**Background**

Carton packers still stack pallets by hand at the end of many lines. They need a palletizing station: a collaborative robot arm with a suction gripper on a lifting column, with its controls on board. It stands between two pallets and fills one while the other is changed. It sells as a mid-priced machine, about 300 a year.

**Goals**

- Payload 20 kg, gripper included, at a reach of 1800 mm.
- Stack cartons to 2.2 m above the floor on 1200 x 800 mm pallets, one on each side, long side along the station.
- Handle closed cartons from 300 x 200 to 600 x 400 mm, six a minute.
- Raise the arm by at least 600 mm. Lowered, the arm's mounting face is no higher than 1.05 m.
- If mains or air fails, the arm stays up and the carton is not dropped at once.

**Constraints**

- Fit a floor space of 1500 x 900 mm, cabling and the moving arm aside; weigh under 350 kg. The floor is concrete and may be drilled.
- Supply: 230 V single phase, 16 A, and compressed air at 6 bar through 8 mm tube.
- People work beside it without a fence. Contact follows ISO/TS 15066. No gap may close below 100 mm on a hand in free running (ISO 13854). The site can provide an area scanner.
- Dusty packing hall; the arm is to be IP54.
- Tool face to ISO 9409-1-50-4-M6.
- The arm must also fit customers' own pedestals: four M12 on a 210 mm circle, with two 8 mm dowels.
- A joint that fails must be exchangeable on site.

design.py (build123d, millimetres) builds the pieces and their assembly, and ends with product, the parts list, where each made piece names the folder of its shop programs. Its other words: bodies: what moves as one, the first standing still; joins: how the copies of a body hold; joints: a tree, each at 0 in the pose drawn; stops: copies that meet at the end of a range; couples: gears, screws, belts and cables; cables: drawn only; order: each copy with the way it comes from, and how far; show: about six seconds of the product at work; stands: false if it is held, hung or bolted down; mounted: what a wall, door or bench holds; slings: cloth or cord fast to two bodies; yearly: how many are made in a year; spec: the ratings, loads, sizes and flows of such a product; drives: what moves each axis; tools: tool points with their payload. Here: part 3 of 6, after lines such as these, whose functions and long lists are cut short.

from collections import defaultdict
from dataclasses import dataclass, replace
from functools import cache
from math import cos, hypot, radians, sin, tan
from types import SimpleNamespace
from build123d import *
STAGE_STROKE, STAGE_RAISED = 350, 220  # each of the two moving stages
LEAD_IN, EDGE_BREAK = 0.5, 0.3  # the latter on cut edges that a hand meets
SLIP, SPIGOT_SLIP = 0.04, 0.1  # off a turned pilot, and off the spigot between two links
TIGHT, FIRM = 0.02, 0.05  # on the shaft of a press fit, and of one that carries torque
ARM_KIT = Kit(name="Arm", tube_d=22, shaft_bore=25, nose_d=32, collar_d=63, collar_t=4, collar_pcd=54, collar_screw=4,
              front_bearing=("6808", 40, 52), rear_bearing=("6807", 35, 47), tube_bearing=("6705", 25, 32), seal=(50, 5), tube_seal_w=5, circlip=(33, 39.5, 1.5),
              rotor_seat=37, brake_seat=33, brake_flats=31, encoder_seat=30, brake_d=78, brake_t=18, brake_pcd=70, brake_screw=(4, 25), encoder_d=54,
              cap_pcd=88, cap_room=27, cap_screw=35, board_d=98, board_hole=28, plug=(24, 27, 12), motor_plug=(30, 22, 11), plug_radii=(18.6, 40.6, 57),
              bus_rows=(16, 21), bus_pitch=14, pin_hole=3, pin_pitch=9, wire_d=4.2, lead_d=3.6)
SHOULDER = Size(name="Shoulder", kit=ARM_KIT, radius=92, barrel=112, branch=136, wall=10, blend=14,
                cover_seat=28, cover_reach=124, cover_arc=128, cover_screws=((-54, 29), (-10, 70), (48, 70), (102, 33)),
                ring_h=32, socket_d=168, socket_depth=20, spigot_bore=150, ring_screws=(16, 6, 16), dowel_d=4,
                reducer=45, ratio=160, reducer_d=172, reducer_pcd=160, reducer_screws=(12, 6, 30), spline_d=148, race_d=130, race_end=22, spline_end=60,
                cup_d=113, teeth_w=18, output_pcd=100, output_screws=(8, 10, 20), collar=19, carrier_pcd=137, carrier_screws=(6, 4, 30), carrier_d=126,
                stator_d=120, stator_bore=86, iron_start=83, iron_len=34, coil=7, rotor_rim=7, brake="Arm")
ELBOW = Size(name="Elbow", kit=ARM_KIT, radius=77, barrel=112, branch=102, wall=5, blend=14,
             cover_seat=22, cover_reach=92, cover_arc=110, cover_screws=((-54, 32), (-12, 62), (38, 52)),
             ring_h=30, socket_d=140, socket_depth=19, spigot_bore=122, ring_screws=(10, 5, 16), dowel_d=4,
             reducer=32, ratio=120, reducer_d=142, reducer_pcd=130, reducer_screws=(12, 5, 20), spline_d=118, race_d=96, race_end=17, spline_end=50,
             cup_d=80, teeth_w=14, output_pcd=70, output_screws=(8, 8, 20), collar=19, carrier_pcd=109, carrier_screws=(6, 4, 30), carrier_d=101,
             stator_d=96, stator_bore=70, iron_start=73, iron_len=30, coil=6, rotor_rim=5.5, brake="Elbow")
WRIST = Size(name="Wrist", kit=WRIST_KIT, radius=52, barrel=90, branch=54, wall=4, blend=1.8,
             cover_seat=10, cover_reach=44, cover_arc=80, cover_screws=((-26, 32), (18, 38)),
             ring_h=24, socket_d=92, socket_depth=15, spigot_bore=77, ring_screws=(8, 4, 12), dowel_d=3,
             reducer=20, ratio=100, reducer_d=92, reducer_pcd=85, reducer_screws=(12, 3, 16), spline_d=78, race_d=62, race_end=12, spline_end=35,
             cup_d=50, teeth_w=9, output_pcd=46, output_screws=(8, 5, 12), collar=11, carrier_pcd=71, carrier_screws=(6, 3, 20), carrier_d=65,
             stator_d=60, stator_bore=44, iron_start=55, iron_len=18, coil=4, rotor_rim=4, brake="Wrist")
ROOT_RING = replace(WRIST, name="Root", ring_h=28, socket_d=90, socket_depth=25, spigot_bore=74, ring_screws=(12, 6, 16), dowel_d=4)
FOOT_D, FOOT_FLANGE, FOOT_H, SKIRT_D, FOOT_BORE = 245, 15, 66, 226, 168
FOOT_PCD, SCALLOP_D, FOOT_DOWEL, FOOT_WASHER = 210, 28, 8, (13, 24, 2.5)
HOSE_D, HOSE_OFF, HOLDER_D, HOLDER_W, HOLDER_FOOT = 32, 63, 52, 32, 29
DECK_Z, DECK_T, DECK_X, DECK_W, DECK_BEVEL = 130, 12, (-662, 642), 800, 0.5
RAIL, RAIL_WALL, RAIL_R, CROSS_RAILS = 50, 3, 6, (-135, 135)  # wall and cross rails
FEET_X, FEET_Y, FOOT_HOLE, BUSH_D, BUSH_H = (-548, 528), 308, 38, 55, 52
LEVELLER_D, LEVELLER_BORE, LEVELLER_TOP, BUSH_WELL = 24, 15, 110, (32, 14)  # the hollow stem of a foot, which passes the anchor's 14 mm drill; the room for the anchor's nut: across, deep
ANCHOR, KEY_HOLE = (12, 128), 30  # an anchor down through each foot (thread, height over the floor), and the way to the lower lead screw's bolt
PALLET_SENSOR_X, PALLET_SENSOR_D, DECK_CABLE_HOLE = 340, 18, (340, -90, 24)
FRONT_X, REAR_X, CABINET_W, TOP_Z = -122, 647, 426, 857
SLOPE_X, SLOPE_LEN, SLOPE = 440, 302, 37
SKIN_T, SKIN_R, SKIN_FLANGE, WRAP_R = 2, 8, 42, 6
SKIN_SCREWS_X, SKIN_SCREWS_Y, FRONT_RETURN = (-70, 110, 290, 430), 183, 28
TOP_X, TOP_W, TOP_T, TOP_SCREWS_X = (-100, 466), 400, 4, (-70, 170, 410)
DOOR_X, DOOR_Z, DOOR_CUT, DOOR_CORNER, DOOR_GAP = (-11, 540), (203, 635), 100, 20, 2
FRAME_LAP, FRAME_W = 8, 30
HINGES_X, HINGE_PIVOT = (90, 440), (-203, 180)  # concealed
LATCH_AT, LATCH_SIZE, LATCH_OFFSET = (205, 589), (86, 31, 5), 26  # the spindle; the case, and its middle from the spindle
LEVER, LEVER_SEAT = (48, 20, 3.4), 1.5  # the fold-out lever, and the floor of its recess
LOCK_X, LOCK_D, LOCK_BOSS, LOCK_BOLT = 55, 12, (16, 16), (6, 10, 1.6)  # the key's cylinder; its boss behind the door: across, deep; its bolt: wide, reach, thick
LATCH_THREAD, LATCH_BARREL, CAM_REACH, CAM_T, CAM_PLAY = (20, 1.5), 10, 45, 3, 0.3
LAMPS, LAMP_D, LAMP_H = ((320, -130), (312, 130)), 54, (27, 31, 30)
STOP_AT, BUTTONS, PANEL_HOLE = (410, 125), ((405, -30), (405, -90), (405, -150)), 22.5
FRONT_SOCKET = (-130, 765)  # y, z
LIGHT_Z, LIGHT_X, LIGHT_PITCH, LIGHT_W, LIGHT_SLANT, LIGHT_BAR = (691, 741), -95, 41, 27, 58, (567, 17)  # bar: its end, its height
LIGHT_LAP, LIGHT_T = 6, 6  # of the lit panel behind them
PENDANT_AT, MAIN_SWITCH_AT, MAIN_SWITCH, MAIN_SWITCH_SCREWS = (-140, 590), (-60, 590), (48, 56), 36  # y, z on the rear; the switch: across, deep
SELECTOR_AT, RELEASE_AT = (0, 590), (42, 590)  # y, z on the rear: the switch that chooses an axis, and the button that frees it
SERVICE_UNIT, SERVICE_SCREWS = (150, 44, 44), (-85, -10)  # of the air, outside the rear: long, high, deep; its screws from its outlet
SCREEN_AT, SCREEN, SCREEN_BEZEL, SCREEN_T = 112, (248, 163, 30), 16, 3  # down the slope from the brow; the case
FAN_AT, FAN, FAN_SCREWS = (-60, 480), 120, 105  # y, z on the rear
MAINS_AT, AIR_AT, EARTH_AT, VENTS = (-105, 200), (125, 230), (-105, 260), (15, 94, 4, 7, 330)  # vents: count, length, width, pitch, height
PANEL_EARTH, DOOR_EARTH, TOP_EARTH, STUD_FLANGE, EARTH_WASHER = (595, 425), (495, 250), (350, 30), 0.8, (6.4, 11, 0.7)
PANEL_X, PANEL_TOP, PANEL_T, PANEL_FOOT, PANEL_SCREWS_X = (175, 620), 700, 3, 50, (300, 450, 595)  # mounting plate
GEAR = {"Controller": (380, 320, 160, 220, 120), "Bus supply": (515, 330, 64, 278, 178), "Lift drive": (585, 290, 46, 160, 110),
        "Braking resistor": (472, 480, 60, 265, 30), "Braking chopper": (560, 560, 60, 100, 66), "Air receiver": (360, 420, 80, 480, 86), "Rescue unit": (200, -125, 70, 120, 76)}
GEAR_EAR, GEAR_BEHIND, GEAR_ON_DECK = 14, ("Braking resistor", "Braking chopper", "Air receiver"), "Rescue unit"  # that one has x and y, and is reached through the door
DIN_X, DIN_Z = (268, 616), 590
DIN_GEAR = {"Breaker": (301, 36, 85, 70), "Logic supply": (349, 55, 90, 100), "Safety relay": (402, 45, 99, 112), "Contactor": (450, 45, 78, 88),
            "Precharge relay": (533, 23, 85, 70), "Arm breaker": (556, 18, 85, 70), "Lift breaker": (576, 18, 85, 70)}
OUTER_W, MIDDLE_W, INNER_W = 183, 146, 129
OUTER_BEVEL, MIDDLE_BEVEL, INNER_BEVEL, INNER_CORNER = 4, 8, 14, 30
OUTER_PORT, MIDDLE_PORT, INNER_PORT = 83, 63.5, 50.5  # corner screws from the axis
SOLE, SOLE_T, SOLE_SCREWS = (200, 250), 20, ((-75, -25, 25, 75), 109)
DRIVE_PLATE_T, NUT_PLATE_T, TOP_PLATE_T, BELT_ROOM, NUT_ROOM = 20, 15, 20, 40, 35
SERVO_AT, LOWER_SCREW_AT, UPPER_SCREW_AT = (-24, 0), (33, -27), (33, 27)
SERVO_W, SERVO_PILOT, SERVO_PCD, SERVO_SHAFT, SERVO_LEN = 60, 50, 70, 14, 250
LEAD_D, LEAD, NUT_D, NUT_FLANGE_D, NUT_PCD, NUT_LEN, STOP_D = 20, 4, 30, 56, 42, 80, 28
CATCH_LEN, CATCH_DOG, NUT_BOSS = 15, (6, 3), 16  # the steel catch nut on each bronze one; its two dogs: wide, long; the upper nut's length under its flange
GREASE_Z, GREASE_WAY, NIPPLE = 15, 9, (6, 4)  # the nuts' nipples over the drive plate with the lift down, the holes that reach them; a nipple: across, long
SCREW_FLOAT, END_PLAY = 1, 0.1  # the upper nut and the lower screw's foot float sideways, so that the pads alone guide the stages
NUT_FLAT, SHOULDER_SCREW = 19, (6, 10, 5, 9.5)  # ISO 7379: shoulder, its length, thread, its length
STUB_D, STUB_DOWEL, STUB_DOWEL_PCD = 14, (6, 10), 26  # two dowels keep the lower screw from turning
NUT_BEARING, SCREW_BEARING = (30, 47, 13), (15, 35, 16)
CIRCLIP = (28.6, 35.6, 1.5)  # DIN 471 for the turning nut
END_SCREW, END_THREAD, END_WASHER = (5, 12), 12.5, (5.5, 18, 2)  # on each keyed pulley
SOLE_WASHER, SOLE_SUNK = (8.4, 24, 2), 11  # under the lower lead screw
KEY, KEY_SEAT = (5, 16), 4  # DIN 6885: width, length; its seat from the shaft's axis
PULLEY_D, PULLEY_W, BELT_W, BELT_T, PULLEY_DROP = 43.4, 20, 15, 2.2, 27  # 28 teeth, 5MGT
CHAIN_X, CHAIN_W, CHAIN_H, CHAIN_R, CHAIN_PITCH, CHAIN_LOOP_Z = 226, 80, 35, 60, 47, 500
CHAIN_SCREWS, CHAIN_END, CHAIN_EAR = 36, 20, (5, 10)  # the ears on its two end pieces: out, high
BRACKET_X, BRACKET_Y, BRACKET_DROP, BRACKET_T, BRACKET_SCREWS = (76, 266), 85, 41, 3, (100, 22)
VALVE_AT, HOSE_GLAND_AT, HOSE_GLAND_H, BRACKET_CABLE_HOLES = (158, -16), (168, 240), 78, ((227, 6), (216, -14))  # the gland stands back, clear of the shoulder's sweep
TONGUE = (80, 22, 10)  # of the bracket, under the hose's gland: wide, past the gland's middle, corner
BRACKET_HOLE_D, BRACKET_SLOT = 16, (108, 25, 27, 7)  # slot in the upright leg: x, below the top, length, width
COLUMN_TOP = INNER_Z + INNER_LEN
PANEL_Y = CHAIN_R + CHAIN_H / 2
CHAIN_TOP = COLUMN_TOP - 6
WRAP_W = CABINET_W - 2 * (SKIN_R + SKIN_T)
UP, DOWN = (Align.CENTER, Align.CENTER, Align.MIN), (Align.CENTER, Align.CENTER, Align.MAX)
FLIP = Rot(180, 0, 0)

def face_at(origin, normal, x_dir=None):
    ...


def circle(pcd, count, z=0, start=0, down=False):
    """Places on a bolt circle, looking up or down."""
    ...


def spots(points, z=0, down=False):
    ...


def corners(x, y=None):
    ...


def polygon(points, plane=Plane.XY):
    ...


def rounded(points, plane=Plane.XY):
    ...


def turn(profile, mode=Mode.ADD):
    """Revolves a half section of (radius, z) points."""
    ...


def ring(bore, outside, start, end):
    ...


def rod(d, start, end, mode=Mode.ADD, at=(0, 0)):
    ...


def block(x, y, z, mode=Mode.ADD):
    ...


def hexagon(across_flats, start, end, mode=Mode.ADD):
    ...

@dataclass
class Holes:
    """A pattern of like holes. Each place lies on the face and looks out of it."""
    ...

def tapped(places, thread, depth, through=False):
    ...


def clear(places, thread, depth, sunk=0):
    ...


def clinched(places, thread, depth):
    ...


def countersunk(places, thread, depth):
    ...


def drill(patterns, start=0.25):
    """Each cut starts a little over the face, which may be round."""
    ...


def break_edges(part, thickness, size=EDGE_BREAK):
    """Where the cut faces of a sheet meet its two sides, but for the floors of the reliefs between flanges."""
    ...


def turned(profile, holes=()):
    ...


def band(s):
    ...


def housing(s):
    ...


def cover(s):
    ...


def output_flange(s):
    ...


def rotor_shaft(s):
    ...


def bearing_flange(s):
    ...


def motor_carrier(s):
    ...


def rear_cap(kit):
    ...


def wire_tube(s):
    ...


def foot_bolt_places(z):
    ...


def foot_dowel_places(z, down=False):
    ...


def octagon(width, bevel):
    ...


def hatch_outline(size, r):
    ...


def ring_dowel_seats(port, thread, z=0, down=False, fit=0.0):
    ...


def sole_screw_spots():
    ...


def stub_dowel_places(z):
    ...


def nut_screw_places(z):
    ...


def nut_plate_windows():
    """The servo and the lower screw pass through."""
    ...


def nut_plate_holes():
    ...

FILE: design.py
def make_nut_plate():
    with BuildPart() as part:
        extrude(polygon(octagon(INNER_W, INNER_BEVEL)), NUT_PLATE_T)
        for window in nut_plate_windows():
            extrude(rounded(window), NUT_PLATE_T, mode=Mode.SUBTRACT)
        rod(NUT_D + 2 * SCREW_FLOAT, 0, NUT_PLATE_T, Mode.SUBTRACT, UPPER_SCREW_AT)
        drill(nut_plate_holes())
    return part.part


def bracket_screw_places(z):
    return spots([(BRACKET_SCREWS[0], y) for y in (0, 2 * BRACKET_SCREWS[1])], z, down=True)


def top_plate_profile():
    return [(30, 0), (FOOT_D / 2, 0, 1), (FOOT_D / 2, TOP_PLATE_T, 1), (30, TOP_PLATE_T)]


def top_plate_holes():
    return [clear(spots(corners(INNER_PORT), TOP_PLATE_T), 10, TOP_PLATE_T, sunk=10.5), tapped(foot_bolt_places(TOP_PLATE_T), 12, TOP_PLATE_T, through=True),
            Holes(foot_dowel_places(TOP_PLATE_T), FOOT_DOWEL - TIGHT, 12, through=False, reamed=True), tapped(bracket_screw_places(0), 6, 12),
            ring_dowel_seats(INNER_PORT, 10, down=True, fit=-TIGHT)]


def make_top_plate():
    return turned(top_plate_profile(), top_plate_holes())


LOWER_NUT_SPAN = (-PULLEY_DROP - 7, NUT_LEN - PULLEY_DROP - 7)  # from the drive plate's underside
NUT_FLANGE_T = SHOULDER_SCREW[1] - END_PLAY
UPPER_NUT_SPAN = (-NUT_FLANGE_T - NUT_BOSS, NUT_LEN - NUT_FLANGE_T - NUT_BOSS)  # from the nut plate's underside
LOWER_NIPPLE, UPPER_NIPPLE = (face_at((STOP_D / 2, 0, z), (1, 0, 0)) for z in (DRIVE_PLATE_T + GREASE_Z, GREASE_Z - NUT_ROOM))
CIRCLIP_LEVELS = (NUT_BEARING[2], -PULLEY_DROP - CIRCLIP[2])  # over the bearing and under the pulley
SHAFT_END = 0.5 - DRIVE_PLATE_T - PULLEY_DROP  # from the drive plate's top; just inside its pulley
STUB_END = SOLE_SUNK - SOLE_T - END_PLAY  # the lower screw's, from the sole's top
SPACER = (SCREW_BEARING[0] + 0.2, 20, DRIVE_PLATE_T - SCREW_BEARING[2] + PULLEY_DROP - PULLEY_W)  # between the upper screw's bearing and its pulley


@cache
def make_key():
    """In its seat; z = 0 is the drive plate's underside."""
    with BuildPart() as part:
        with BuildSketch(Plane.YZ.offset(KEY_SEAT)):
            with Locations((0, PULLEY_W / 2 - PULLEY_DROP)):
                SlotOverall(KEY[1], KEY[0], rotation=90)
        extrude(amount=KEY[0])
    return part.part


def make_lower_screw():
    """It stands on the sole, with a washer tight on its stub; its two collars end the middle stage's travel."""
    start, end = (BELT_ROOM + z for z in LOWER_NUT_SPAN)
    top, notch = end + CATCH_LEN + STAGE_STROKE, STUB_DOWEL[0] + 2 * SCREW_FLOAT
    with BuildPart() as part:
        turn([(0, STUB_END), (STUB_D / 2, STUB_END, LEAD_IN), (STUB_D / 2, 0), (STOP_D / 2, 0), (STOP_D / 2, start), (LEAD_D / 2, start), (LEAD_D / 2, top), (STOP_D / 2, top), (STOP_D / 2, top + 10), (0, top + 10)])
        rod(8, STUB_END, STUB_END + 16, Mode.SUBTRACT)
        with Locations(*stub_dowel_places(0)):
            Cylinder(notch / 2, start, align=UP, mode=Mode.SUBTRACT)
    return part.part


def catch_dogs(z, mode=Mode.ADD):
    for side in (1, -1):
        block((-CATCH_DOG[0] / 2, CATCH_DOG[0] / 2), (side * (LEAD_D / 2 + 0.5), side * (STOP_D / 2 - 0.5)), (z - CATCH_DOG[1], z), mode)


def nut_ports(top, nipple):
    """The notches for the catch nut's dogs, the nipple's seat, and the way from it to the thread."""
    catch_dogs(top, Mode.SUBTRACT)
    drill([Holes([nipple], NIPPLE[0], NIPPLE[1] - 0.5, through=False), Holes([nipple], 2, STOP_D / 2)])


def make_catch_nut():
    """It runs unloaded, hooked to the bronze nut with 1 mm of play, and carries the arm once that has worn so far. Hooks and wipers are not drawn"""
    with BuildPart() as part:
        turn([(LEAD_D / 2 + 0.03, 0), (STOP_D / 2, 0), (STOP_D / 2, CATCH_LEN, LEAD_IN), (LEAD_D / 2 + 0.03, CATCH_LEN)])
        catch_dogs(0)
    return part.part


def make_grease_nipple():
    """A flush funnel, with its ball."""
    d, length = NIPPLE
    return turned([(0, 0.5 - length), ((d + TIGHT) / 2, 0.5 - length, 0.3), ((d + TIGHT) / 2, 0.5), (d / 2 - 0.5, 0.5), (1, -1), (0, -0.5)])


def make_lower_nut():
    start, end = LOWER_NUT_SPAN
    seat, pulley, collar = (NUT_D + TIGHT) / 2, (NUT_D + FIRM) / 2, PULLEY_W - PULLEY_DROP
    with BuildPart() as part:
        turn([(LEAD_D / 2 + 0.03, start), (pulley, start, LEAD_IN), (pulley, collar), (seat + 2.5, collar), (seat + 2.5, 0), (seat, 0), (seat, DRIVE_PLATE_T, LEAD_IN),
              (STOP_D / 2, DRIVE_PLATE_T), (STOP_D / 2, end), (LEAD_D / 2 + 0.03, end)])
        nut_ports(end, LOWER_NIPPLE)
        for z in CIRCLIP_LEVELS:
            turn(ring(CIRCLIP[0], CIRCLIP[1], z, z + CIRCLIP[2]), Mode.SUBTRACT)
    return part.part


def make_upper_screw():
    """Left-handed; z = 0 is the drive plate's top, and its two collars end the inner stage's travel."""
    journal, start = (SCREW_BEARING[0] + TIGHT) / 2, NUT_ROOM + UPPER_NUT_SPAN[0]
    top, end = start + NUT_LEN + CATCH_LEN + STAGE_STROKE, SHAFT_END
    with BuildPart() as part:
        turn([(0, end), (7, end, LEAD_IN), (7, -DRIVE_PLATE_T - 6), (journal, -DRIVE_PLATE_T - 6), (journal, 0), (LEAD_D / 2, 0), (LEAD_D / 2, 2), (STOP_D / 2, 2), (STOP_D / 2, start),
              (LEAD_D / 2, start), (LEAD_D / 2, top), (STOP_D / 2, top), (STOP_D / 2, top + 10), (0, top + 10)])
        rod(END_SCREW[0], end, end + END_THREAD, Mode.SUBTRACT)
        with Locations((0, 0, -DRIVE_PLATE_T)):
            add(make_key(), mode=Mode.SUBTRACT)
    return part.part


def make_upper_nut():
    (start, end), bore, body, neck = UPPER_NUT_SPAN, LEAD_D / 2 + 0.03, NUT_D / 2, STOP_D / 2
    with BuildPart() as part:
        turn([(bore, start), (neck, start), (neck, -NUT_FLANGE_T), (NUT_FLANGE_D / 2, -NUT_FLANGE_T), (NUT_FLANGE_D / 2, 0), (body, 0), (body, NUT_PLATE_T, LEAD_IN),
              (neck, NUT_PLATE_T), (neck, end), (bore, end)])
        nut_ports(end, UPPER_NIPPLE)
        with Locations(*circle(2 * NUT_FLAT + 20, 3, start=45)):  # flats, which clear the servo and the stage's screws
            Box(20, NUT_FLANGE_D, NUT_FLANGE_T, align=DOWN, mode=Mode.SUBTRACT)
        drill([Holes(nut_screw_places(-NUT_FLANGE_T), SHOULDER_SCREW[0] + 2 * SCREW_FLOAT, NUT_FLANGE_T)])
    return part.part


def servo_threads():
    return tapped(circle(SERVO_PCD, 4, 0, start=45, down=True), 5, 11)


def make_servo_case():
    """Planetary gearbox, motor, brake and encoder; z = 0 is its flange."""
    with BuildPart() as part:
        extrude(polygon(octagon(SERVO_W, 4)), 14)
        rod(SERVO_W - 2, 14, 58)
        extrude(polygon(octagon(SERVO_W, 6), Plane.XY.offset(58)), SERVO_LEN - 78)
        rod(SERVO_W - 8, SERVO_LEN - 20, SERVO_LEN)
        rod(SERVO_PILOT - SLIP, -3.5, 0)
        rod(SERVO_SHAFT + 3.06, -3.5, 30, Mode.SUBTRACT)
        drill([servo_threads()])
    return part.part


def make_servo_shaft():
    end = SHAFT_END
    with BuildPart() as part:
        turn([(0, end), (SERVO_SHAFT / 2, end, LEAD_IN), (SERVO_SHAFT / 2, -DRIVE_PLATE_T - 7), (SERVO_SHAFT / 2 + 1.5, -DRIVE_PLATE_T - 7), (SERVO_SHAFT / 2 + 1.5, 30), (0, 30)])
        rod(END_SCREW[0], end, end + END_THREAD, Mode.SUBTRACT)
        with Locations((0, 0, -DRIVE_PLATE_T)):
            add(make_key(), mode=Mode.SUBTRACT)
    return part.part


@cache
def make_pulley(bore, keyed):
    """Twenty-eight teeth between two flanges."""
    flange, root = PULLEY_D / 2 + 3, PULLEY_D / 2
    with BuildPart() as part:
        turn([(bore / 2, 0), (flange, 0), (flange, 1.5), (root, 1.5), (root, PULLEY_W - 1.5), (flange, PULLEY_W - 1.5), (flange, PULLEY_W), (bore / 2, PULLEY_W)])
        with Locations(*circle(PULLEY_D - 1, 28, 1.5)):
            Cylinder(1.5, PULLEY_W - 3, align=UP, mode=Mode.SUBTRACT)
        if keyed:
            block((0, 9.3), (-2.5, 2.5), (0, PULLEY_W), Mode.SUBTRACT)
    return part.part


def make_belt():
    """Its back, without the teeth"""
    with BuildPart() as part:
        with BuildSketch():
            triangle = polygon([SERVO_AT, LOWER_SCREW_AT, UPPER_SCREW_AT])
            offset(triangle, PULLEY_D / 2 + BELT_T, mode=Mode.ADD)
            add(offset(triangle, PULLEY_D / 2 + 0.02, mode=Mode.PRIVATE), mode=Mode.SUBTRACT)
        extrude(amount=BELT_W)
    return part.part


@cache
def make_threaded_sensor(d, inside, outside):
    with BuildPart() as part:
        rod(d, -inside, outside)
        hexagon(d + 5, 0, 4)
    return part.part


@cache
def make_gland(d, bore, thread_len=8):
    with BuildPart() as part:
        hexagon(d + 4, 0, 4)
        turn([(0, -thread_len), (d / 2, -thread_len), (d / 2, 6), (d / 2 + 2, 6), (d / 2 + 2, 22, 3), (0, 22)])
        rod(bore, -thread_len, 22, Mode.SUBTRACT)
    return part.part


# ================================================================ energy chain and its bracket
def chain_screw_places():
    """The moving end's, then the fixed end's."""
    ends = ((-CHAIN_R, CHAIN_TOP), (CHAIN_R, PANEL_TOP))
    return [[face_at((CHAIN_X + side * CHAIN_SCREWS / 2, y + CHAIN_H / 2 - 4, z - CHAIN_END), (0, -1, 0), (1, 0, 0)) for side in (1, -1)] for y, z in ends]


def chain_band(half):
    with BuildSketch(Plane.YZ.offset(CHAIN_X)) as sketch:
        with Locations((0, CHAIN_LOOP_Z)):
            Circle(CHAIN_R + half)
            Circle(CHAIN_R - half, mode=Mode.SUBTRACT)
            Rectangle(4 * CHAIN_R, 2 * CHAIN_R, align=(Align.CENTER, Align.MIN), mode=Mode.SUBTRACT)
        for y, top in ((-CHAIN_R, CHAIN_TOP), (CHAIN_R, PANEL_TOP)):
            with Locations((y, CHAIN_LOOP_Z)):
                Rectangle(2 * half, top - CHAIN_LOOP_Z, align=(Align.CENTER, Align.MIN))
    return sketch.sketch


def make_energy_chain():
    """Two rows of side links, with a pair of crossbars at each pitch."""
    inner, window = CHAIN_W - 26, CHAIN_PITCH - 22
    runs = [(y, z) for y, top in ((-CHAIN_R, CHAIN_TOP), (CHAIN_R, PANEL_TOP)) for z in range(top - 40 - window // 2, CHAIN_LOOP_Z + window, -CHAIN_PITCH)]
    links = [Pos(CHAIN_X, y, z) for y, z in runs] + [Pos(CHAIN_X, 0, CHAIN_LOOP_Z) * Rot(-a, 0, 0) * Pos(0, CHAIN_R, 0) for a in (22.5, 67.5, 112.5, 157.5)]
    with BuildPart() as part:
        extrude(chain_band(CHAIN_H / 2), CHAIN_W / 2, both=True)
        extrude(chain_band(CHAIN_H / 2 - 4), inner / 2, both=True, mode=Mode.SUBTRACT)
        with Locations(*links):
            Box(inner, CHAIN_H + 8, window, mode=Mode.SUBTRACT)
            with Locations((CHAIN_W / 2, 0, 0), (-CHAIN_W / 2, 0, 0)):
                Box(3, CHAIN_H + 8, 2, mode=Mode.SUBTRACT)
        for y, top in ((-CHAIN_R, CHAIN_TOP), (CHAIN_R, PANEL_TOP)):
            with Locations(*[(CHAIN_X + side * (CHAIN_W + CHAIN_EAR[0]) / 2, y, z) for side in (1, -1) for z in (top, top - 2 * CHAIN_END + CHAIN_EAR[1])]):
                Box(CHAIN_EAR[0], CHAIN_H, CHAIN_EAR[1], align=DOWN)
        for places in chain_screw_places():
            drill([clear(places, 5, 4), Holes([at * Pos(0, 0, CHAIN_H) for at in places], 10, 10)])
    return part.part


def bent(path, radius, thickness, plane):
    """The section of a bent sheet. The path is its outside at a left turn; the metal lies to the left."""
    points = [Vector(*p) for p in path]
    ways = [(b - a).normalized() for a, b in zip(points, points[1:])]
    lefts = [Vector(-w.Y, w.X) for w in ways]
    mitres = [lefts[0], *[(a + b) / (1 + a.dot(b)) for a, b in zip(lefts, lefts[1:])], lefts[-1]]
    inside = [p + m * thickness for p, m in zip(points, mitres)]
    with BuildSketch(plane) as sketch:
        with BuildLine():
            Polyline(*points, *inside[::-1], close=True)
        make_face()
        for k in range(1, len(points) - 1):
            outer, inner = (points[k], inside[k]) if ways[k - 1].cross(ways[k]).Z > 0 else (inside[k], points[k])
            for corner, r in ((outer, radius + thickness), (inner, radius)):
                fillet(sketch.vertices().sort_by_distance(corner)[0], r)
    return sketch.sketch


BRACKET_PATH = [(CHAIN_H / 2 - CHAIN_R, COLUMN_TOP - BRACKET_DROP), (CHAIN_H / 2 - CHAIN_R, COLUMN_TOP), (HOSE_GLAND_AT[1] + TONGUE[1], COLUMN_TOP)][::-1]  # y, z


def bracket_tongue():
    """Seen from above. It holds the hose's root outside the shoulder's swing, up to 125 degrees of J1 toward the door."""
    (left, right), middle, end = BRACKET_X, HOSE_GLAND_AT[0], BRACKET_PATH[0][0]
    return [(right, BRACKET_Y, 0), *[(middle + side * TONGUE[0] / 2, end, TONGUE[2]) for side in (1, -1)], (left, BRACKET_Y, 0)]


def valve_screw_places(z):
    return spots([(side * 18, 0) for side in (1, -1)], z)


def gland_screw_places(z):
    return spots([(side * 26, 0) for side in (1, -1)], z)

def bracket_holes():
    top = Pos(0, 0, COLUMN_TOP)
    return [clear([top * at * FLIP for at in bracket_screw_places(0)], 6, BRACKET_T), clinched([at * Pos(0, 0, -4) for at in chain_screw_places()[0]], 5, BRACKET_T),
            clinched([top * Pos(*VALVE_AT) * at for at in valve_screw_places(0)] + [top * Pos(*HOSE_GLAND_AT) * at for at in gland_screw_places(0)], 4, BRACKET_T),
            Holes(spots(BRACKET_CABLE_HOLES, COLUMN_TOP), BRACKET_HOLE_D, BRACKET_T)]


BRACKET_SLOT_AT = (BRACKET_SLOT[0], BRACKET_PATH[-1][0], COLUMN_TOP - BRACKET_SLOT[1])


def make_chain_bracket():
    with BuildPart() as part:
        extrude(bent(BRACKET_PATH, BRACKET_T, BRACKET_T, Plane.YZ.offset(BRACKET_X[0])), BRACKET_X[1] - BRACKET_X[0], dir=(1, 0, 0))
        plan = rounded([(x, -CHAIN_R, 0) for x in BRACKET_X] + bracket_tongue(), Plane.XY.offset(COLUMN_TOP))
        extrude(plan, BRACKET_DROP + 1, both=True, mode=Mode.INTERSECT)
        with BuildSketch(Plane(BRACKET_SLOT_AT, x_dir=(1, 0, 0), z_dir=(0, 1, 0))) as slot:
            SlotOverall(*BRACKET_SLOT[2:])
        extrude(slot.sketch, BRACKET_T, mode=Mode.SUBTRACT)
        break_edges(part, BRACKET_T)
        drill(bracket_holes())
    return part.part


def make_valve():
    with BuildPart() as part:
        block((-28, 28), (-11, 11), (0, 24))
        block((-12, 12), (-11, 11), (24, 34))
        drill([clear(valve_screw_places(24), 4, 24)])
    return part.part


def make_hose_gland():
    with BuildPart() as part:
        with BuildSketch():
            SlotOverall(64, 30)
        extrude(amount=5)
        turn([(0, 0), (20, 0), (20, HOSE_GLAND_H - 26), (22, HOSE_GLAND_H - 24), (22, HOSE_GLAND_H, 2), (0, HOSE_GLAND_H)])
        turn([(0, 0), (12, 0), (12, HOSE_GLAND_H - 22), (HOSE_D / 2 + 0.5, HOSE_GLAND_H - 22), (HOSE_D / 2 + 0.5, HOSE_GLAND_H), (0, HOSE_GLAND_H)], Mode.SUBTRACT)
        drill([clear(gland_screw_places(5), 4, 5), Holes([face_at((0, -20, 16), (0, -1, 0))], 14, 12)])
    return part.part


# ================================================================ base
DECK_LEN, DECK_MID, RAIL_Z = DECK_X[1] - DECK_X[0], sum(DECK_X) / 2, DECK_Z - DECK_T - RAIL / 2
FEET = [(x, side * FEET_Y) for x in FEET_X for side in (1, -1)]


def skin_screw_spots(side):
    return [(x, side * SKIN_SCREWS_Y) for x in SKIN_SCREWS_X]


def panel_screw_spots():
    return [(x, PANEL_Y - PANEL_FOOT + 20) for x in PANEL_SCREWS_X]


def deck_outline():
    return [(DECK_MID + x, y, 2 * DECK_BEVEL) for x, y in corners(DECK_LEN / 2, DECK_W / 2)]


def deck_holes():
    return [Holes(spots(FEET, DECK_T), FOOT_HOLE, DECK_T), Holes(spots([DECK_CABLE_HOLE[:2]], DECK_T), DECK_CABLE_HOLE[2], DECK_T), Holes(spots([LOWER_SCREW_AT], DECK_T), KEY_HOLE, DECK_T),
            tapped(spots(sole_screw_spots(), DECK_T), 10, DECK_T, through=True), tapped(spots(skin_screw_spots(1) + skin_screw_spots(-1) + panel_screw_spots(), DECK_T), 6, DECK_T, through=True),
            tapped([Pos(0, 0, DECK_T - DECK_Z) * gear_place(GEAR_ON_DECK) * at for at in gear_screw_places(GEAR_ON_DECK, 0)], 5, DECK_T, through=True)]


def make_deck():
    with BuildPart() as part:
        extrude(rounded(deck_outline()), DECK_T)
        break_edges(part, DECK_T, DECK_BEVEL)
        drill(deck_holes())
        with Locations(*spots(FEET, DECK_T)):
            Cone(FOOT_HOLE / 2, FOOT_HOLE / 2 + DECK_BEVEL, DECK_BEVEL, align=DOWN, mode=Mode.SUBTRACT)
    return part.part


RAILS = {"side": (DECK_LEN - RAIL, True), "end": (DECK_W - RAIL, True), "cross": (DECK_W - 2 * RAIL, False)}  # length on the axis, mitred


def rail_holes(kind):
    """For the pallet sensor, in the side rails."""
    if kind != "side":
        return []
    x = PALLET_SENSOR_X - DECK_MID
    return [tapped([face_at((x, RAIL / 2, 0), (0, 1, 0))], (PALLET_SENSOR_D, 1), RAIL_WALL, through=True), Holes([face_at((x, -RAIL / 2, 0), (0, -1, 0))], 10, RAIL_WALL)]


def rail(kind):
    """Square tube along x; a mitred one is longest at +y."""
    length, mitred = RAILS[kind]
    with BuildPart() as part:
        with BuildSketch(Plane.YZ):
            RectangleRounded(RAIL, RAIL, RAIL_R)
            RectangleRounded(RAIL - 2 * RAIL_WALL, RAIL - 2 * RAIL_WALL, RAIL_R - RAIL_WALL, mode=Mode.SUBTRACT)
        extrude(amount=length / 2 + RAIL * mitred, both=True)
        if mitred:
            extrude(polygon([(length / 2 - RAIL, -RAIL), (length / 2 + RAIL, RAIL), (-length / 2 - RAIL, RAIL), (RAIL - length / 2, -RAIL)]), RAIL, both=True, mode=Mode.INTERSECT)
        drill(rail_holes(kind))
    return part.part


def bush_profile():
    thread, well, floor = LEVELLER_D / 2, BUSH_WELL[0] / 2, -BUSH_WELL[1]
    return [(thread, -BUSH_H), (BUSH_D / 2, -BUSH_H, 1), (BUSH_D / 2, 0), (FOOT_HOLE / 2 - 0.3, 0), (FOOT_HOLE / 2 - 0.3, 4, 1), (well, 4), (well, floor), (thread, floor)]


def make_foot_bush():
    return turned(bush_profile())


def make_levelling_foot():
    """The floor is drilled through its stem, once the station stands level."""
    with BuildPart() as part:
        turn([(0, 0), (45, 0), (45, 8), (18, 20), (LEVELLER_D / 2, 20), (LEVELLER_D / 2, LEVELLER_TOP, 1), (0, LEVELLER_TOP)])
        hexagon(30, 20, 32)
        rod(LEVELLER_BORE, 0, LEVELLER_TOP, Mode.SUBTRACT)
    return part.part


def make_floor_anchor():
    """A stud that is bonded 110 deep into the concrete; it is drawn down to the floor only"""
    return turned([(0, 0), (ANCHOR[0] / 2, 0), (ANCHOR[0] / 2, ANCHOR[1], 1), (0, ANCHOR[1])])


# ================================================================ cabinet
def cabinet_outline(inset=0.0, beak=None):
    """The side view (x, z), anticlockwise from the front foot, set in by inset; the beak's underside may be set in by another amount."""
    down, under = Vector(cos(radians(SLOPE)), -sin(radians(SLOPE))), Vector(-sin(radians(SLOPE)), -cos(radians(SLOPE)))
    tip = Vector(SLOPE_X, TOP_Z) + down * SLOPE_LEN + under * inset - down * (inset if beak is None else beak)
    chin = tip + under * ((tip.X - REAR_X + inset) / -under.X)
    brow = (SLOPE_X - inset * tan(radians(SLOPE / 2)), TOP_Z - inset)
    return [(FRONT_X + inset, DECK_Z + inset), (REAR_X - inset, DECK_Z + inset), (chin.X, chin.Y), (tip.X, tip.Y), brow, (FRONT_X + inset, TOP_Z - inset)]


def side_face():
    return cabinet_outline(SKIN_R + SKIN_T, beak=0)


def side_flanges():
    """Each flange's root, from and to; the beak's underside has none."""
    face = [Vector(*p) for p in side_face()]
    edges = [(a, b) for k, (a, b) in enumerate(zip(face, face[1:] + face[:1])) if k != 2]
    return [(a + (b - a).normalized() * 2, b - (b - a).normalized() * 2) for a, b in edges]


def door_outline(grow=0.0):
    """x, z and the corner's radius."""
    (x0, x1), (z0, z1), r = DOOR_X, DOOR_Z, DOOR_CORNER + grow
    slant = tan(radians(SLOPE / 2)), tan(radians(45 - SLOPE / 2))
    return [(x0 - grow, z0 - grow, r), (x1 + grow, z0 - grow, r), (x1 + grow, z1 - DOOR_CUT * tan(radians(SLOPE)) + grow * slant[1], r), (x1 - DOOR_CUT + grow * slant[0], z1 + grow, r), (x0 - grow, z1 + grow, r)]


def light_windows(grow=0.0):
    """x, z."""
    (low, high), (end, bar) = (LIGHT_Z[0] - grow, LIGHT_Z[1] + grow), (LIGHT_BAR[0], LIGHT_Z[0] + LIGHT_BAR[1] + grow)
    slant = lambda x, z: (x + LIGHT_SLANT * (LIGHT_Z[1] - z) / (LIGHT_Z[1] - LIGHT_Z[0]), z)
    *short, last = [LIGHT_X + k * LIGHT_PITCH for k in range(3)]
    left, right, end = (LIGHT_X if grow else last) - 1.5 * grow, last + LIGHT_W + 1.5 * grow, end - LIGHT_SLANT + 1.5 * grow
    windows = [[slant(x, high), slant(x, low), slant(x + LIGHT_W, low), slant(x + LIGHT_W, high)] for x in short]
    return windows + [[slant(left, high), slant(left, low), slant(end, low), slant(end, bar), slant(right, bar), slant(right, high)]]


def make_status_light():
    """An opal panel with LEDs, stuck on behind all three windows."""
    with BuildPart() as part:
        extrude(polygon(light_windows(LIGHT_LAP)[-1]), LIGHT_T, dir=(0, 0, -1))
    return part.part


def top_screw_spots(side):
    return [(x, side * SKIN_SCREWS_Y) for x in TOP_SCREWS_X]


def side_holes(side):
    return [clear(spots(skin_screw_spots(side), DECK_Z + SKIN_T), 6, SKIN_T), clinched(spots(top_screw_spots(side), TOP_Z), 4, SKIN_T)]


def cabinet_side(side):
    """side: -1 has the door, +1 is its mirror image without one."""
    outside, reach = Plane.XZ.offset(-side * CABINET_W / 2), SKIN_R + SKIN_T
    with BuildPart() as part:
        extrude(polygon(side_face(), outside), SKIN_T, dir=(0, -side, 0))
        for a, b in side_flanges():
            way = (b - a).normalized()
            start, outward, inward = outside.from_local_coords(a), Vector(way.Y, 0, -way.X), Vector(0, -side, 0)
            section = bent([(-1, 0), (reach, 0), (reach, SKIN_FLANGE)], SKIN_R, SKIN_T, Plane(start, x_dir=outward, z_dir=outward.cross(inward)))
            extrude(section, (b - a).length, dir=(way.X, 0, way.Y))
        if side < 0:
            for window in [rounded(door_outline(DOOR_GAP), outside), *[polygon(points, outside) for points in light_windows()]]:
                extrude(window, SKIN_T, dir=(0, 1, 0), mode=Mode.SUBTRACT)
        break_edges(part, SKIN_T)
        drill(side_holes(side))
    return part.part


def wrap_path(end):
    """Front and rear lap inside the sides' flanges."""
    _, foot, chin, tip, brow, corner = cabinet_outline(SKIN_T)
    if end == "front":
        return [(FRONT_X + FRONT_RETURN, corner[1]), corner, (corner[0], DECK_Z)]
    return [(foot[0], DECK_Z), chin, tip, (brow[0] + 2 * cos(radians(SLOPE)), brow[1] - 2 * sin(radians(SLOPE)))]


def on_front(y, z):
    return face_at((FRONT_X + SKIN_T, y, z), (-1, 0, 0), (0, -1, 0))


def on_rear(y, z):
    return face_at((REAR_X - SKIN_T, y, z), (1, 0, 0), (0, 1, 0))


SCREEN_FACE = Pos(SLOPE_X, 0, TOP_Z) * Rot(0, SLOPE, 0) * Pos(SCREEN_AT, 0, -SKIN_T) * Rot(0, 0, 90)


def screen_screw_places(z):
    return spots(corners(SCREEN[0] / 2 - 20, (SCREEN[1] + SCREEN_BEZEL) / 2 + 1), z)


def switch_screw_places(z):
    return spots(corners(MAIN_SWITCH_SCREWS / 2)[::2], z)


def socket_screw_places(z):
    return spots([(side * 15, side * 15) for side in (1, -1)], z)


def service_screw_places(z):
    return spots([(x, SERVICE_UNIT[1] / 2 + 7) for x in SERVICE_SCREWS], z)


def fan_screw_places(z):
    return spots(corners(FAN_SCREWS / 2), z)


def socket_holes(at):
    return [Holes([at], 26, SKIN_T), clinched([at * place for place in socket_screw_places(0)], 3, SKIN_T)]


def wrap_holes(end):
    if end == "front":
        return socket_holes(on_front(*FRONT_SOCKET))
    switch = on_rear(*MAIN_SWITCH_AT)
    return [clear([on_rear(*FAN_AT) * at for at in fan_screw_places(0)] + [switch * at for at in switch_screw_places(0)], 4, SKIN_T), Holes([on_rear(*MAINS_AT), on_rear(*AIR_AT)], 20.5, SKIN_T),
            clear([on_rear(*EARTH_AT)], 6, SKIN_T), Holes([switch], 10, SKIN_T), *socket_holes(on_rear(*PENDANT_AT)), Holes([on_rear(*SELECTOR_AT), on_rear(*RELEASE_AT)], PANEL_HOLE, SKIN_T),
            clinched([SCREEN_FACE * at for at in screen_screw_places(0)] + [on_rear(*AIR_AT) * at for at in service_screw_places(0)], 4, SKIN_T)]


SCREEN_WINDOW = (SCREEN[0] + 2, SCREEN[1] + 2, 2)  # wide, high, corner


def vent_slots():
    """Middle y and z of the slots: an inlet below, the fan's outlet above"""
    count, _, _, pitch, height = VENTS
    return [(y, z + (k - (count - 1) / 2) * pitch) for y, z in ((-FAN_AT[0], height), FAN_AT) for k in range(count)]


def cabinet_wrap(end):
    with BuildPart() as part:
        extrude(bent(wrap_path(end), WRAP_R, SKIN_T, Plane.XZ), WRAP_W / 2, both=True)
        if end == "rear":
            with BuildSketch(Plane.YZ.offset(REAR_X)) as slots:
                with Locations(*vent_slots()):
                    SlotOverall(*VENTS[1:3])
            extrude(slots.sketch, -3 * SKIN_T, mode=Mode.SUBTRACT)
            extrude(rounded(hatch_outline(SCREEN_WINDOW, SCREEN_WINDOW[2]), Plane(SCREEN_FACE * Pos(0, 0, 1))), -2 * SKIN_T, mode=Mode.SUBTRACT)
        break_edges(part, SKIN_T)
        drill(wrap_holes(end))
    return part.part


def top_outline():
    return [(sum(TOP_X) / 2 + x, y, 8) for x, y in corners((TOP_X[1] - TOP_X[0]) / 2, TOP_W / 2)]


def top_windows():
    return [[(x, y, 8) for x, y in corners(MIDDLE_W / 2 + 2)], [(CHAIN_X + x, y - CHAIN_R, 4) for x, y in corners(CHAIN_W / 2 + CHAIN_EAR[0] + 1.5, CHAIN_H / 2 + 4)]]


def top_holes():
    return [Holes(spots([*LAMPS, STOP_AT, *BUTTONS], TOP_T), PANEL_HOLE, TOP_T), countersunk(spots(top_screw_spots(1) + top_screw_spots(-1), TOP_T), 4, TOP_T)]


def make_cabinet_top():
    with BuildPart() as part:
        extrude(rounded(top_outline()), TOP_T)
        for window in top_windows():
            extrude(rounded(window), TOP_T, mode=Mode.SUBTRACT)
        break_edges(part, TOP_T)
        drill(top_holes())
    return part.part


DOOR_FACE = face_at((0, SKIN_T - CABINET_W / 2, 0), (0, -1, 0), (1, 0, 0))  # the skin's inside, looking out
LATCH = DOOR_FACE * Pos(*LATCH_AT, SKIN_T)
LOCK = LATCH * Pos(LOCK_X, 0)


def door_holes():
    at = Pos(*LATCH_AT, SKIN_T)
    return [Holes([at], LATCH_THREAD[0] + 0.5, SKIN_T), Holes([at * Pos(LOCK_X, 0)], LOCK_BOSS[0] + 0.5, SKIN_T)]


def make_door():
    with BuildPart() as part:
        extrude(rounded(door_outline()), SKIN_T)
        break_edges(part, SKIN_T)
        drill(door_holes())
    return part.part


def door_frame_outline():
    """An arch behind the opening, which the door shuts against"""
    outer, inner, z = door_outline(FRAME_W - FRAME_LAP), door_outline(-FRAME_LAP), DOOR_Z[0] + DOOR_CORNER
    return [(outer[1][0], z, 0), *outer[2:], (outer[0][0], z, 0), (inner[0][0], z, 0), *inner[:1:-1], (inner[1][0], z, 0)]


def make_door_frame():
    with BuildPart() as part:
        extrude(rounded(door_frame_outline()), SKIN_T)
    return part.part


HINGE_SKIN = SKIN_T - CABINET_W / 2 - HINGE_PIVOT[0]  # the skin's inside, from the pivot


def make_hinge_leaf():
    """The pivot lies along x through the origin."""
    with BuildPart() as part:
        block((-18, 18), (HINGE_SKIN, -5), (-14, 18))
        for side in (1, -1):
            block((side * 10.2, side * 18), (-5, 5), (-6, 6))
        Cylinder(2.5, 30, rotation=(0, 90, 0))
    return part.part


def make_hinge_arm():
    """A swan neck that swings through the door's opening."""
    with BuildPart() as part:
        with BuildSketch(Plane.YZ) as neck:
            Circle(34)
            Circle(30, mode=Mode.SUBTRACT)
            with Locations((HINGE_SKIN, -5)):
                Rectangle(60, 60, align=Align.MIN, mode=Mode.INTERSECT)
            Rectangle(32, 10, align=(Align.MIN, Align.CENTER))
            Circle(4.8)
            Circle(2.55, mode=Mode.SUBTRACT)
            with Locations((HINGE_SKIN, 29)):
                Rectangle(3, 30, align=Align.MIN)
        extrude(neck.sketch, 10, both=True)
    return part.part


CAM_SEAT = -LATCH_BARREL - 0.2  # from the door's face


LEVER_PIN = face_at((0, 0, LEVER_SEAT + LEVER[2] / 2), (0, -1, 0), (1, 0, 0))


def make_latch_case():
    """A nut holds its barrel, and the lock's boss clocks it."""
    with BuildPart() as part:
        with BuildSketch(Pos(LATCH_OFFSET, 0)):
            SlotOverall(*LATCH_SIZE[:2])
        extrude(amount=LATCH_SIZE[2])
        fillet(part.edges().group_by(Axis.Z)[-1], 2)
        with BuildSketch(Pos(LATCH_OFFSET, 0, LEVER_SEAT)):
            SlotOverall(LATCH_SIZE[0] - LATCH_SIZE[1] + LEVER[1] + 4, LEVER[1] + 4)
        extrude(amount=LATCH_SIZE[2], mode=Mode.SUBTRACT)
        rod(LATCH_THREAD[0], -LATCH_BARREL, 0)
        rod(LOCK_BOSS[0], -LOCK_BOSS[1], 0, at=(LOCK_X, 0))
        rod(LOCK_D + 0.1, 2 - LOCK_BOSS[1], LATCH_SIZE[2], Mode.SUBTRACT, (LOCK_X, 0))
        rod(12.1, -LATCH_BARREL, LATCH_SIZE[2], Mode.SUBTRACT)
        rod(16.1, 0.5, LATCH_SIZE[2], Mode.SUBTRACT)
    return part.part


def make_latch_spindle():
    with BuildPart() as part:
        turn([(0, CAM_SEAT), (6, CAM_SEAT), (6, 0.5), (8, 0.5), (8, LATCH_SIZE[2]), (0, LATCH_SIZE[2])])
        block((-4, 4), (-4, 4), (CAM_SEAT - CAM_T + 0.2, 0))
        block((-LEVER[2] / 2 - 0.05, 8), (-3.05, 3.05), (LEVER_SEAT - 0.05, LATCH_SIZE[2]), Mode.SUBTRACT)
        with Locations(LEVER_PIN):
            Cylinder(0.9, 8)
        rod(4, CAM_SEAT - CAM_T, CAM_SEAT + 7, Mode.SUBTRACT)
    return part.part


def make_latch_lever():
    """Its tip lies under the lock's bolt. Folded out, it turns the spindle, and a finger in its eye pulls the door open."""
    length, width, thickness = LEVER
    with BuildPart() as part:
        with BuildSketch(Pos(0, 0, LEVER_SEAT)):
            Rectangle(12, 6, align=(Align.MIN, Align.CENTER))
            with Locations((length / 2 + 4.5, 0)):
                SlotOverall(length - 9, width)
            with Locations((length / 2 + 3.5, 0)):
                SlotOverall(length - 19, width - 6, mode=Mode.SUBTRACT)
        extrude(amount=thickness)
        rod(2 * LOCK_BOLT[1] + 1, LATCH_SIZE[2] - LOCK_BOLT[2] - 0.1, LATCH_SIZE[2], Mode.SUBTRACT, (LOCK_X, 0))
        with Locations(LEVER_PIN):
            Cylinder(thickness / 2, 6)
            Cylinder(0.95, 6, mode=Mode.SUBTRACT)
    return part.part


def make_latch_lock():
    """The key turns it a quarter, and its bolt leaves the lever; z = 0 is the door's face."""
    width, reach, thickness = LOCK_BOLT
    with BuildPart() as part:
        rod(LOCK_D, 2.05 - LOCK_BOSS[1], LATCH_SIZE[2])
        with BuildSketch(Pos((width / 2 - reach) / 2, 0, LATCH_SIZE[2] - thickness)):
            SlotCenterToCenter(reach - width / 2, width)
        extrude(amount=thickness)
        block((-0.9, 0.9), (-3.5, 3.5), (4 - LOCK_BOSS[1], LATCH_SIZE[2]), Mode.SUBTRACT)
    return part.part


def make_latch_cam():
    """Cranked up to the door frame, with a ramp on each edge of its tongue."""
    tongue = -2 * SKIN_T - CAM_PLAY
    face = [(-10, CAM_SEAT), (19, CAM_SEAT), (28, tongue), (CAM_REACH, tongue)]
    with BuildPart() as part:
        extrude(polygon(face + [(y, z - CAM_T) for y, z in face[::-1]], Plane.YZ), 10, both=True)
        for side in (1, -1):
            extrude(polygon([(side * 5, tongue), (side * 10, tongue), (side * 10, tongue - 1.5)], Plane.XZ), 60, both=True, mode=Mode.SUBTRACT)
        block((-4.03, 4.03), (-4.03, 4.03), (CAM_SEAT - CAM_T, CAM_SEAT), Mode.SUBTRACT)
    return part.part


def make_earth_stud():
    return turned([(0, 0), (3.75, 0), (3.75, STUD_FLANGE), (3, STUD_FLANGE), (3, 12, 0.5), (0, 12)])


def make_washer(bore, outside, thickness):
    return turned(ring(bore, outside, 0, thickness))


PANEL_PATH = [(PANEL_Y + PANEL_T - PANEL_FOOT, DECK_Z), (PANEL_Y + PANEL_T, DECK_Z), (PANEL_Y + PANEL_T, PANEL_TOP)]  # y, z


def on_panel(x, z):
    return face_at((x, PANEL_Y, z), (0, -1, 0), (1, 0, 0))


def gear_place(name):
    if name == GEAR_ON_DECK:
        return Pos(*GEAR[name][:2], DECK_Z) * Rot(0, 0, -90)
    at = on_panel(*GEAR[name][:2])
    return at * Pos(0, 0, -PANEL_T) * Rot(0, 180, 0) if name in GEAR_BEHIND else at


def gear_screw_places(name, z):
    return spots([(0, side * (GEAR[name][3] + GEAR_EAR) / 2) for side in (1, -1)], z)


def din_screw_places(z):
    return [on_panel(x, DIN_Z) * Pos(0, 0, z) for x in (DIN_X[0] + 6, DIN_X[1] - 8)]


def panel_holes():
    gear = [gear_place(name) * at for name in GEAR if name != GEAR_ON_DECK for at in gear_screw_places(name, 0)]
    return [clear(spots(panel_screw_spots(), DECK_Z + PANEL_T) + [on_panel(*PANEL_EARTH)], 6, PANEL_T),
            clinched(gear + din_screw_places(0) + [at * Pos(0, 0, -4) for at in chain_screw_places()[1]], 5, PANEL_T)]


def make_mounting_plate():
    with BuildPart() as part:
        extrude(bent(PANEL_PATH, PANEL_T, PANEL_T, Plane.YZ.offset(PANEL_X[0])), PANEL_X[1] - PANEL_X[0], dir=(1, 0, 0))
        drill(panel_holes())
    return part.part


def make_gear(name):
    """A cased unit with two ears, cooling slots and a covered terminal strip."""
    _, _, width, height, depth = GEAR[name]
    with BuildPart() as part:
        block((-width / 2, width / 2), (-height / 2, height / 2), (0, depth))
        block((-width / 2, width / 2), (-height / 2 - GEAR_EAR, height / 2 + GEAR_EAR), (0, 2))
        with Locations(*spots([(0, -k * 14) for k in range(5)], depth)):
            Box(width - 16, 5, 3, mode=Mode.SUBTRACT)
        block((6 - width / 2, width / 2 - 6), (height / 2 - 24, height / 2 - 8), (depth, depth + 10))
        drill([clear(gear_screw_places(name, 2), 5, 2)])
    return part.part


def receiver_port(end):
    _, _, d, length, depth = GEAR["Air receiver"]
    return face_at((0, end * length / 2, depth - d / 2), (0, end, 0))


def make_air_receiver():
    """A vessel with dished ends on a foot strap; air enters below, where water drains back to the filter, and leaves above."""
    _, _, d, length, depth = GEAR["Air receiver"]
    with BuildPart() as part:
        with Locations(Pos(0, 0, depth - d / 2) * Rot(90, 0, 0)):
            Cylinder(d / 2, length - 20)
            fillet(part.edges().filter_by(GeomType.CIRCLE), d / 4)
            Cylinder(8, length)
        block((-12, 12), (-length / 2 - GEAR_EAR, length / 2 + GEAR_EAR), (0, 2))
        block((-8, 8), (d / 2 - length / 2, length / 2 - d / 2), (2, depth - d + 2))
        drill([clear(gear_screw_places("Air receiver", 2), 5, 2)])
    return part.part


def make_service_unit():
    """Push-in inlet, shut-off valve with its padlock knob, filter-regulator with bowl and gauge, pressure switch and non-return valve in a row. Its outlet passes the wall at the origin."""
    length, height, depth = SERVICE_UNIT
    start, middle = 20 - length, depth / 2
    with BuildPart() as part:
        block((start, 20), (-height / 2, height / 2), (0, depth))
        block((SERVICE_SCREWS[0] - 8, SERVICE_SCREWS[1] + 8), (0, height / 2 + 14), (0, 2))
        rod(18, -12, 0)
        rod(30, depth, depth + 10, at=(start + 70, 0))
        with Locations(face_at((start, 0, middle), (-1, 0, 0))):
            Cylinder(8, 14, align=UP)
        for x, side, d, reach in ((start + 22, 1, 28, 24), (start + 70, 1, 30, 40), (start + 70, -1, 36, 56)):
            with Locations(face_at((x, side * height / 2, middle + 3), (0, side, 0))):
                Cylinder(d / 2, reach, align=UP)
        drill([clear(service_screw_places(2), 4, 2)])
    return part.part


def make_din_rail():
    """EN 60715, 35 x 7.5."""
    half = [(13.5, 0), (13.5, 6.5), (17.5, 6.5), (17.5, 7.5), (12.5, 7.5), (12.5, 1)]
    with BuildPart() as part:
        extrude(polygon(half + [(-y, z) for y, z in half[::-1]], Plane.YZ.offset(DIN_X[0])), DIN_X[1] - DIN_X[0], dir=(1, 0, 0))
        drill([clear([on_panel(0, DIN_Z).inverse() * at for at in din_screw_places(1)], 5, 1)])
    return part.part


def make_din_gear(name):
    """A module that snaps over the rail's lips."""
    _, width, height, depth = DIN_GEAR[name]
    with BuildPart() as part:
        block((-width / 2, width / 2), (-height / 2, height / 2), (5.5, depth - 18))
        block((-width / 2, width / 2), (-22, 22), (depth - 18, depth))
        block((-width, width), (-16.9, 16.9), (0, 7.5), Mode.SUBTRACT)
        block((-width, width), (-17.5, 17.5), (6.5, 7.5), Mode.SUBTRACT)
    return part.part


def fan_threads():
    return tapped(fan_screw_places(0), 4, 10)


def make_fan():
    with BuildPart() as part:
        block((-FAN / 2, FAN / 2), (-FAN / 2, FAN / 2), (-25, 0))
        rod(FAN - 5, -25, 0, Mode.SUBTRACT)
        rod(42, -23, -2)
        with Locations(*[at * Rot(35, 0, 0) for at in circle(FAN / 2 + 16, 7, -12.5)]):
            Box(41, 26, 1.5)
        drill([fan_threads()])
    return part.part


def make_front_socket():
    with BuildPart() as part:
        with BuildSketch():
            RectangleRounded(40, 40, 4)
        extrude(amount=3)
        rod(25, -20, 12)
        rod(19, 4, 12, Mode.SUBTRACT)
        drill([clear(socket_screw_places(3), 3, 3)])
    return part.part


def make_touch_panel():
    width, height, depth = SCREEN
    with BuildPart() as part:
        with BuildSketch():
            RectangleRounded(width + 2 * SCREEN_BEZEL, height + 2 * SCREEN_BEZEL, 6)
        extrude(amount=SCREEN_T)
        Box(width, height, depth, align=DOWN)
        with Locations((0, 0, SCREEN_T)):
            Box(width - 28, height - 24, 1, mode=Mode.SUBTRACT)
        drill([countersunk(screen_screw_places(SCREEN_T), 4, SCREEN_T)])
    return part.part


def main_switch_threads():
    return tapped(switch_screw_places(-SKIN_T), 4, 10)


def make_main_switch():
    """Behind the panel; z = 0 is the panel's face."""
    half, depth = MAIN_SWITCH[0] / 2, MAIN_SWITCH[1]
    with BuildPart() as part:
        block((-half, half), (-half, half), (-depth - SKIN_T, -SKIN_T))
        block((-2.5, 2.5), (-2.5, 2.5), (-SKIN_T, 12))
        drill([main_switch_threads()])
    return part.part


def make_switch_handle():
    """Plate and knob in one, with an eye for a padlock"""
    half = MAIN_SWITCH[0] / 2
    with BuildPart() as part:
        block((-half, half), (-half, half), (0, 4))
        rod(36, 4, 12)
        block((-5, 5), (-17, 17), (12, 26))
        block((-2.55, 2.55), (-2.55, 2.55), (0, 13), Mode.SUBTRACT)
        drill([clear(switch_screw_places(4), 4, 4), Holes([face_at((5, 9, 19), (1, 0, 0))], 7, 10)])
    return part.part


PANEL_THREAD = (22, 1)


@cache
def make_panel_device(head_d, height, body):
    """A device for a 22 mm hole: z = 0 is the panel's face."""
    return turned([(0, -body), (9, -body), (9, -14), (11, -14), (11, 0), (head_d / 2, 0), (head_d / 2, height, 1), (0, height)])


def make_axis_selector():
    with BuildPart() as part:
        add(make_panel_device(28, 7, 30))
        block((-3, 3), (-12, 12), (7, 20))
    return part.part


def make_lamp_tier(height):
    return turned([(0, 0), (LAMP_D / 2, 0), (LAMP_D / 2, height, 1), (0, height)])


def make_stop_button():
    return turned([(0, 0), (8, 0), (8, 8), (20, 10), (20, 17), (13, 22), (0, 23)])


# ================================================================ the made pieces that come in several sizes
def make_shoulder_housing():
    return housing(SHOULDER)


def make_shoulder_cover():
    return cover(SHOULDER)


def make_shoulder_output_flange():
    return output_flange(SHOULDER)


def make_shoulder_bearing_flange():
    return bearing_flange(SHOULDER)


def make_shoulder_motor_carrier():
    return motor_carrier(SHOULDER)


def make_shoulder_rotor_shaft():
    return rotor_shaft(SHOULDER)


def make_shoulder_wire_tube():
    return wire_tube(SHOULDER)


def make_shoulder_band():
    return band(SHOULDER)


def make_elbow_housing():
    return housing(ELBOW)


def make_elbow_cover():
    return cover(ELBOW)


def make_elbow_output_flange():
    return output_flange(ELBOW)


def make_elbow_bearing_flange():
    return bearing_flange(ELBOW)


def make_elbow_motor_carrier():
    return motor_carrier(ELBOW)


def make_elbow_rotor_shaft():
    return rotor_shaft(ELBOW)


def make_elbow_wire_tube():
    return wire_tube(ELBOW)


def make_elbow_band():
    return band(ELBOW)


def make_wrist_housing():
    return housing(WRIST)


def make_wrist_cover():
    return cover(WRIST)


def make_wrist_output_flange():
    return output_flange(WRIST)


def make_wrist_bearing_flange():
    return bearing_flange(WRIST)


def make_wrist_motor_carrier():
    return motor_carrier(WRIST)


def make_wrist_rotor_shaft():
    return rotor_shaft(WRIST)


def make_wrist_wire_tube():
    return wire_tube(WRIST)


def make_wrist_band():
    return band(WRIST)


def make_root_band():
    return band(ROOT_RING)


def make_arm_rear_cap():
    return rear_cap(ARM_KIT)
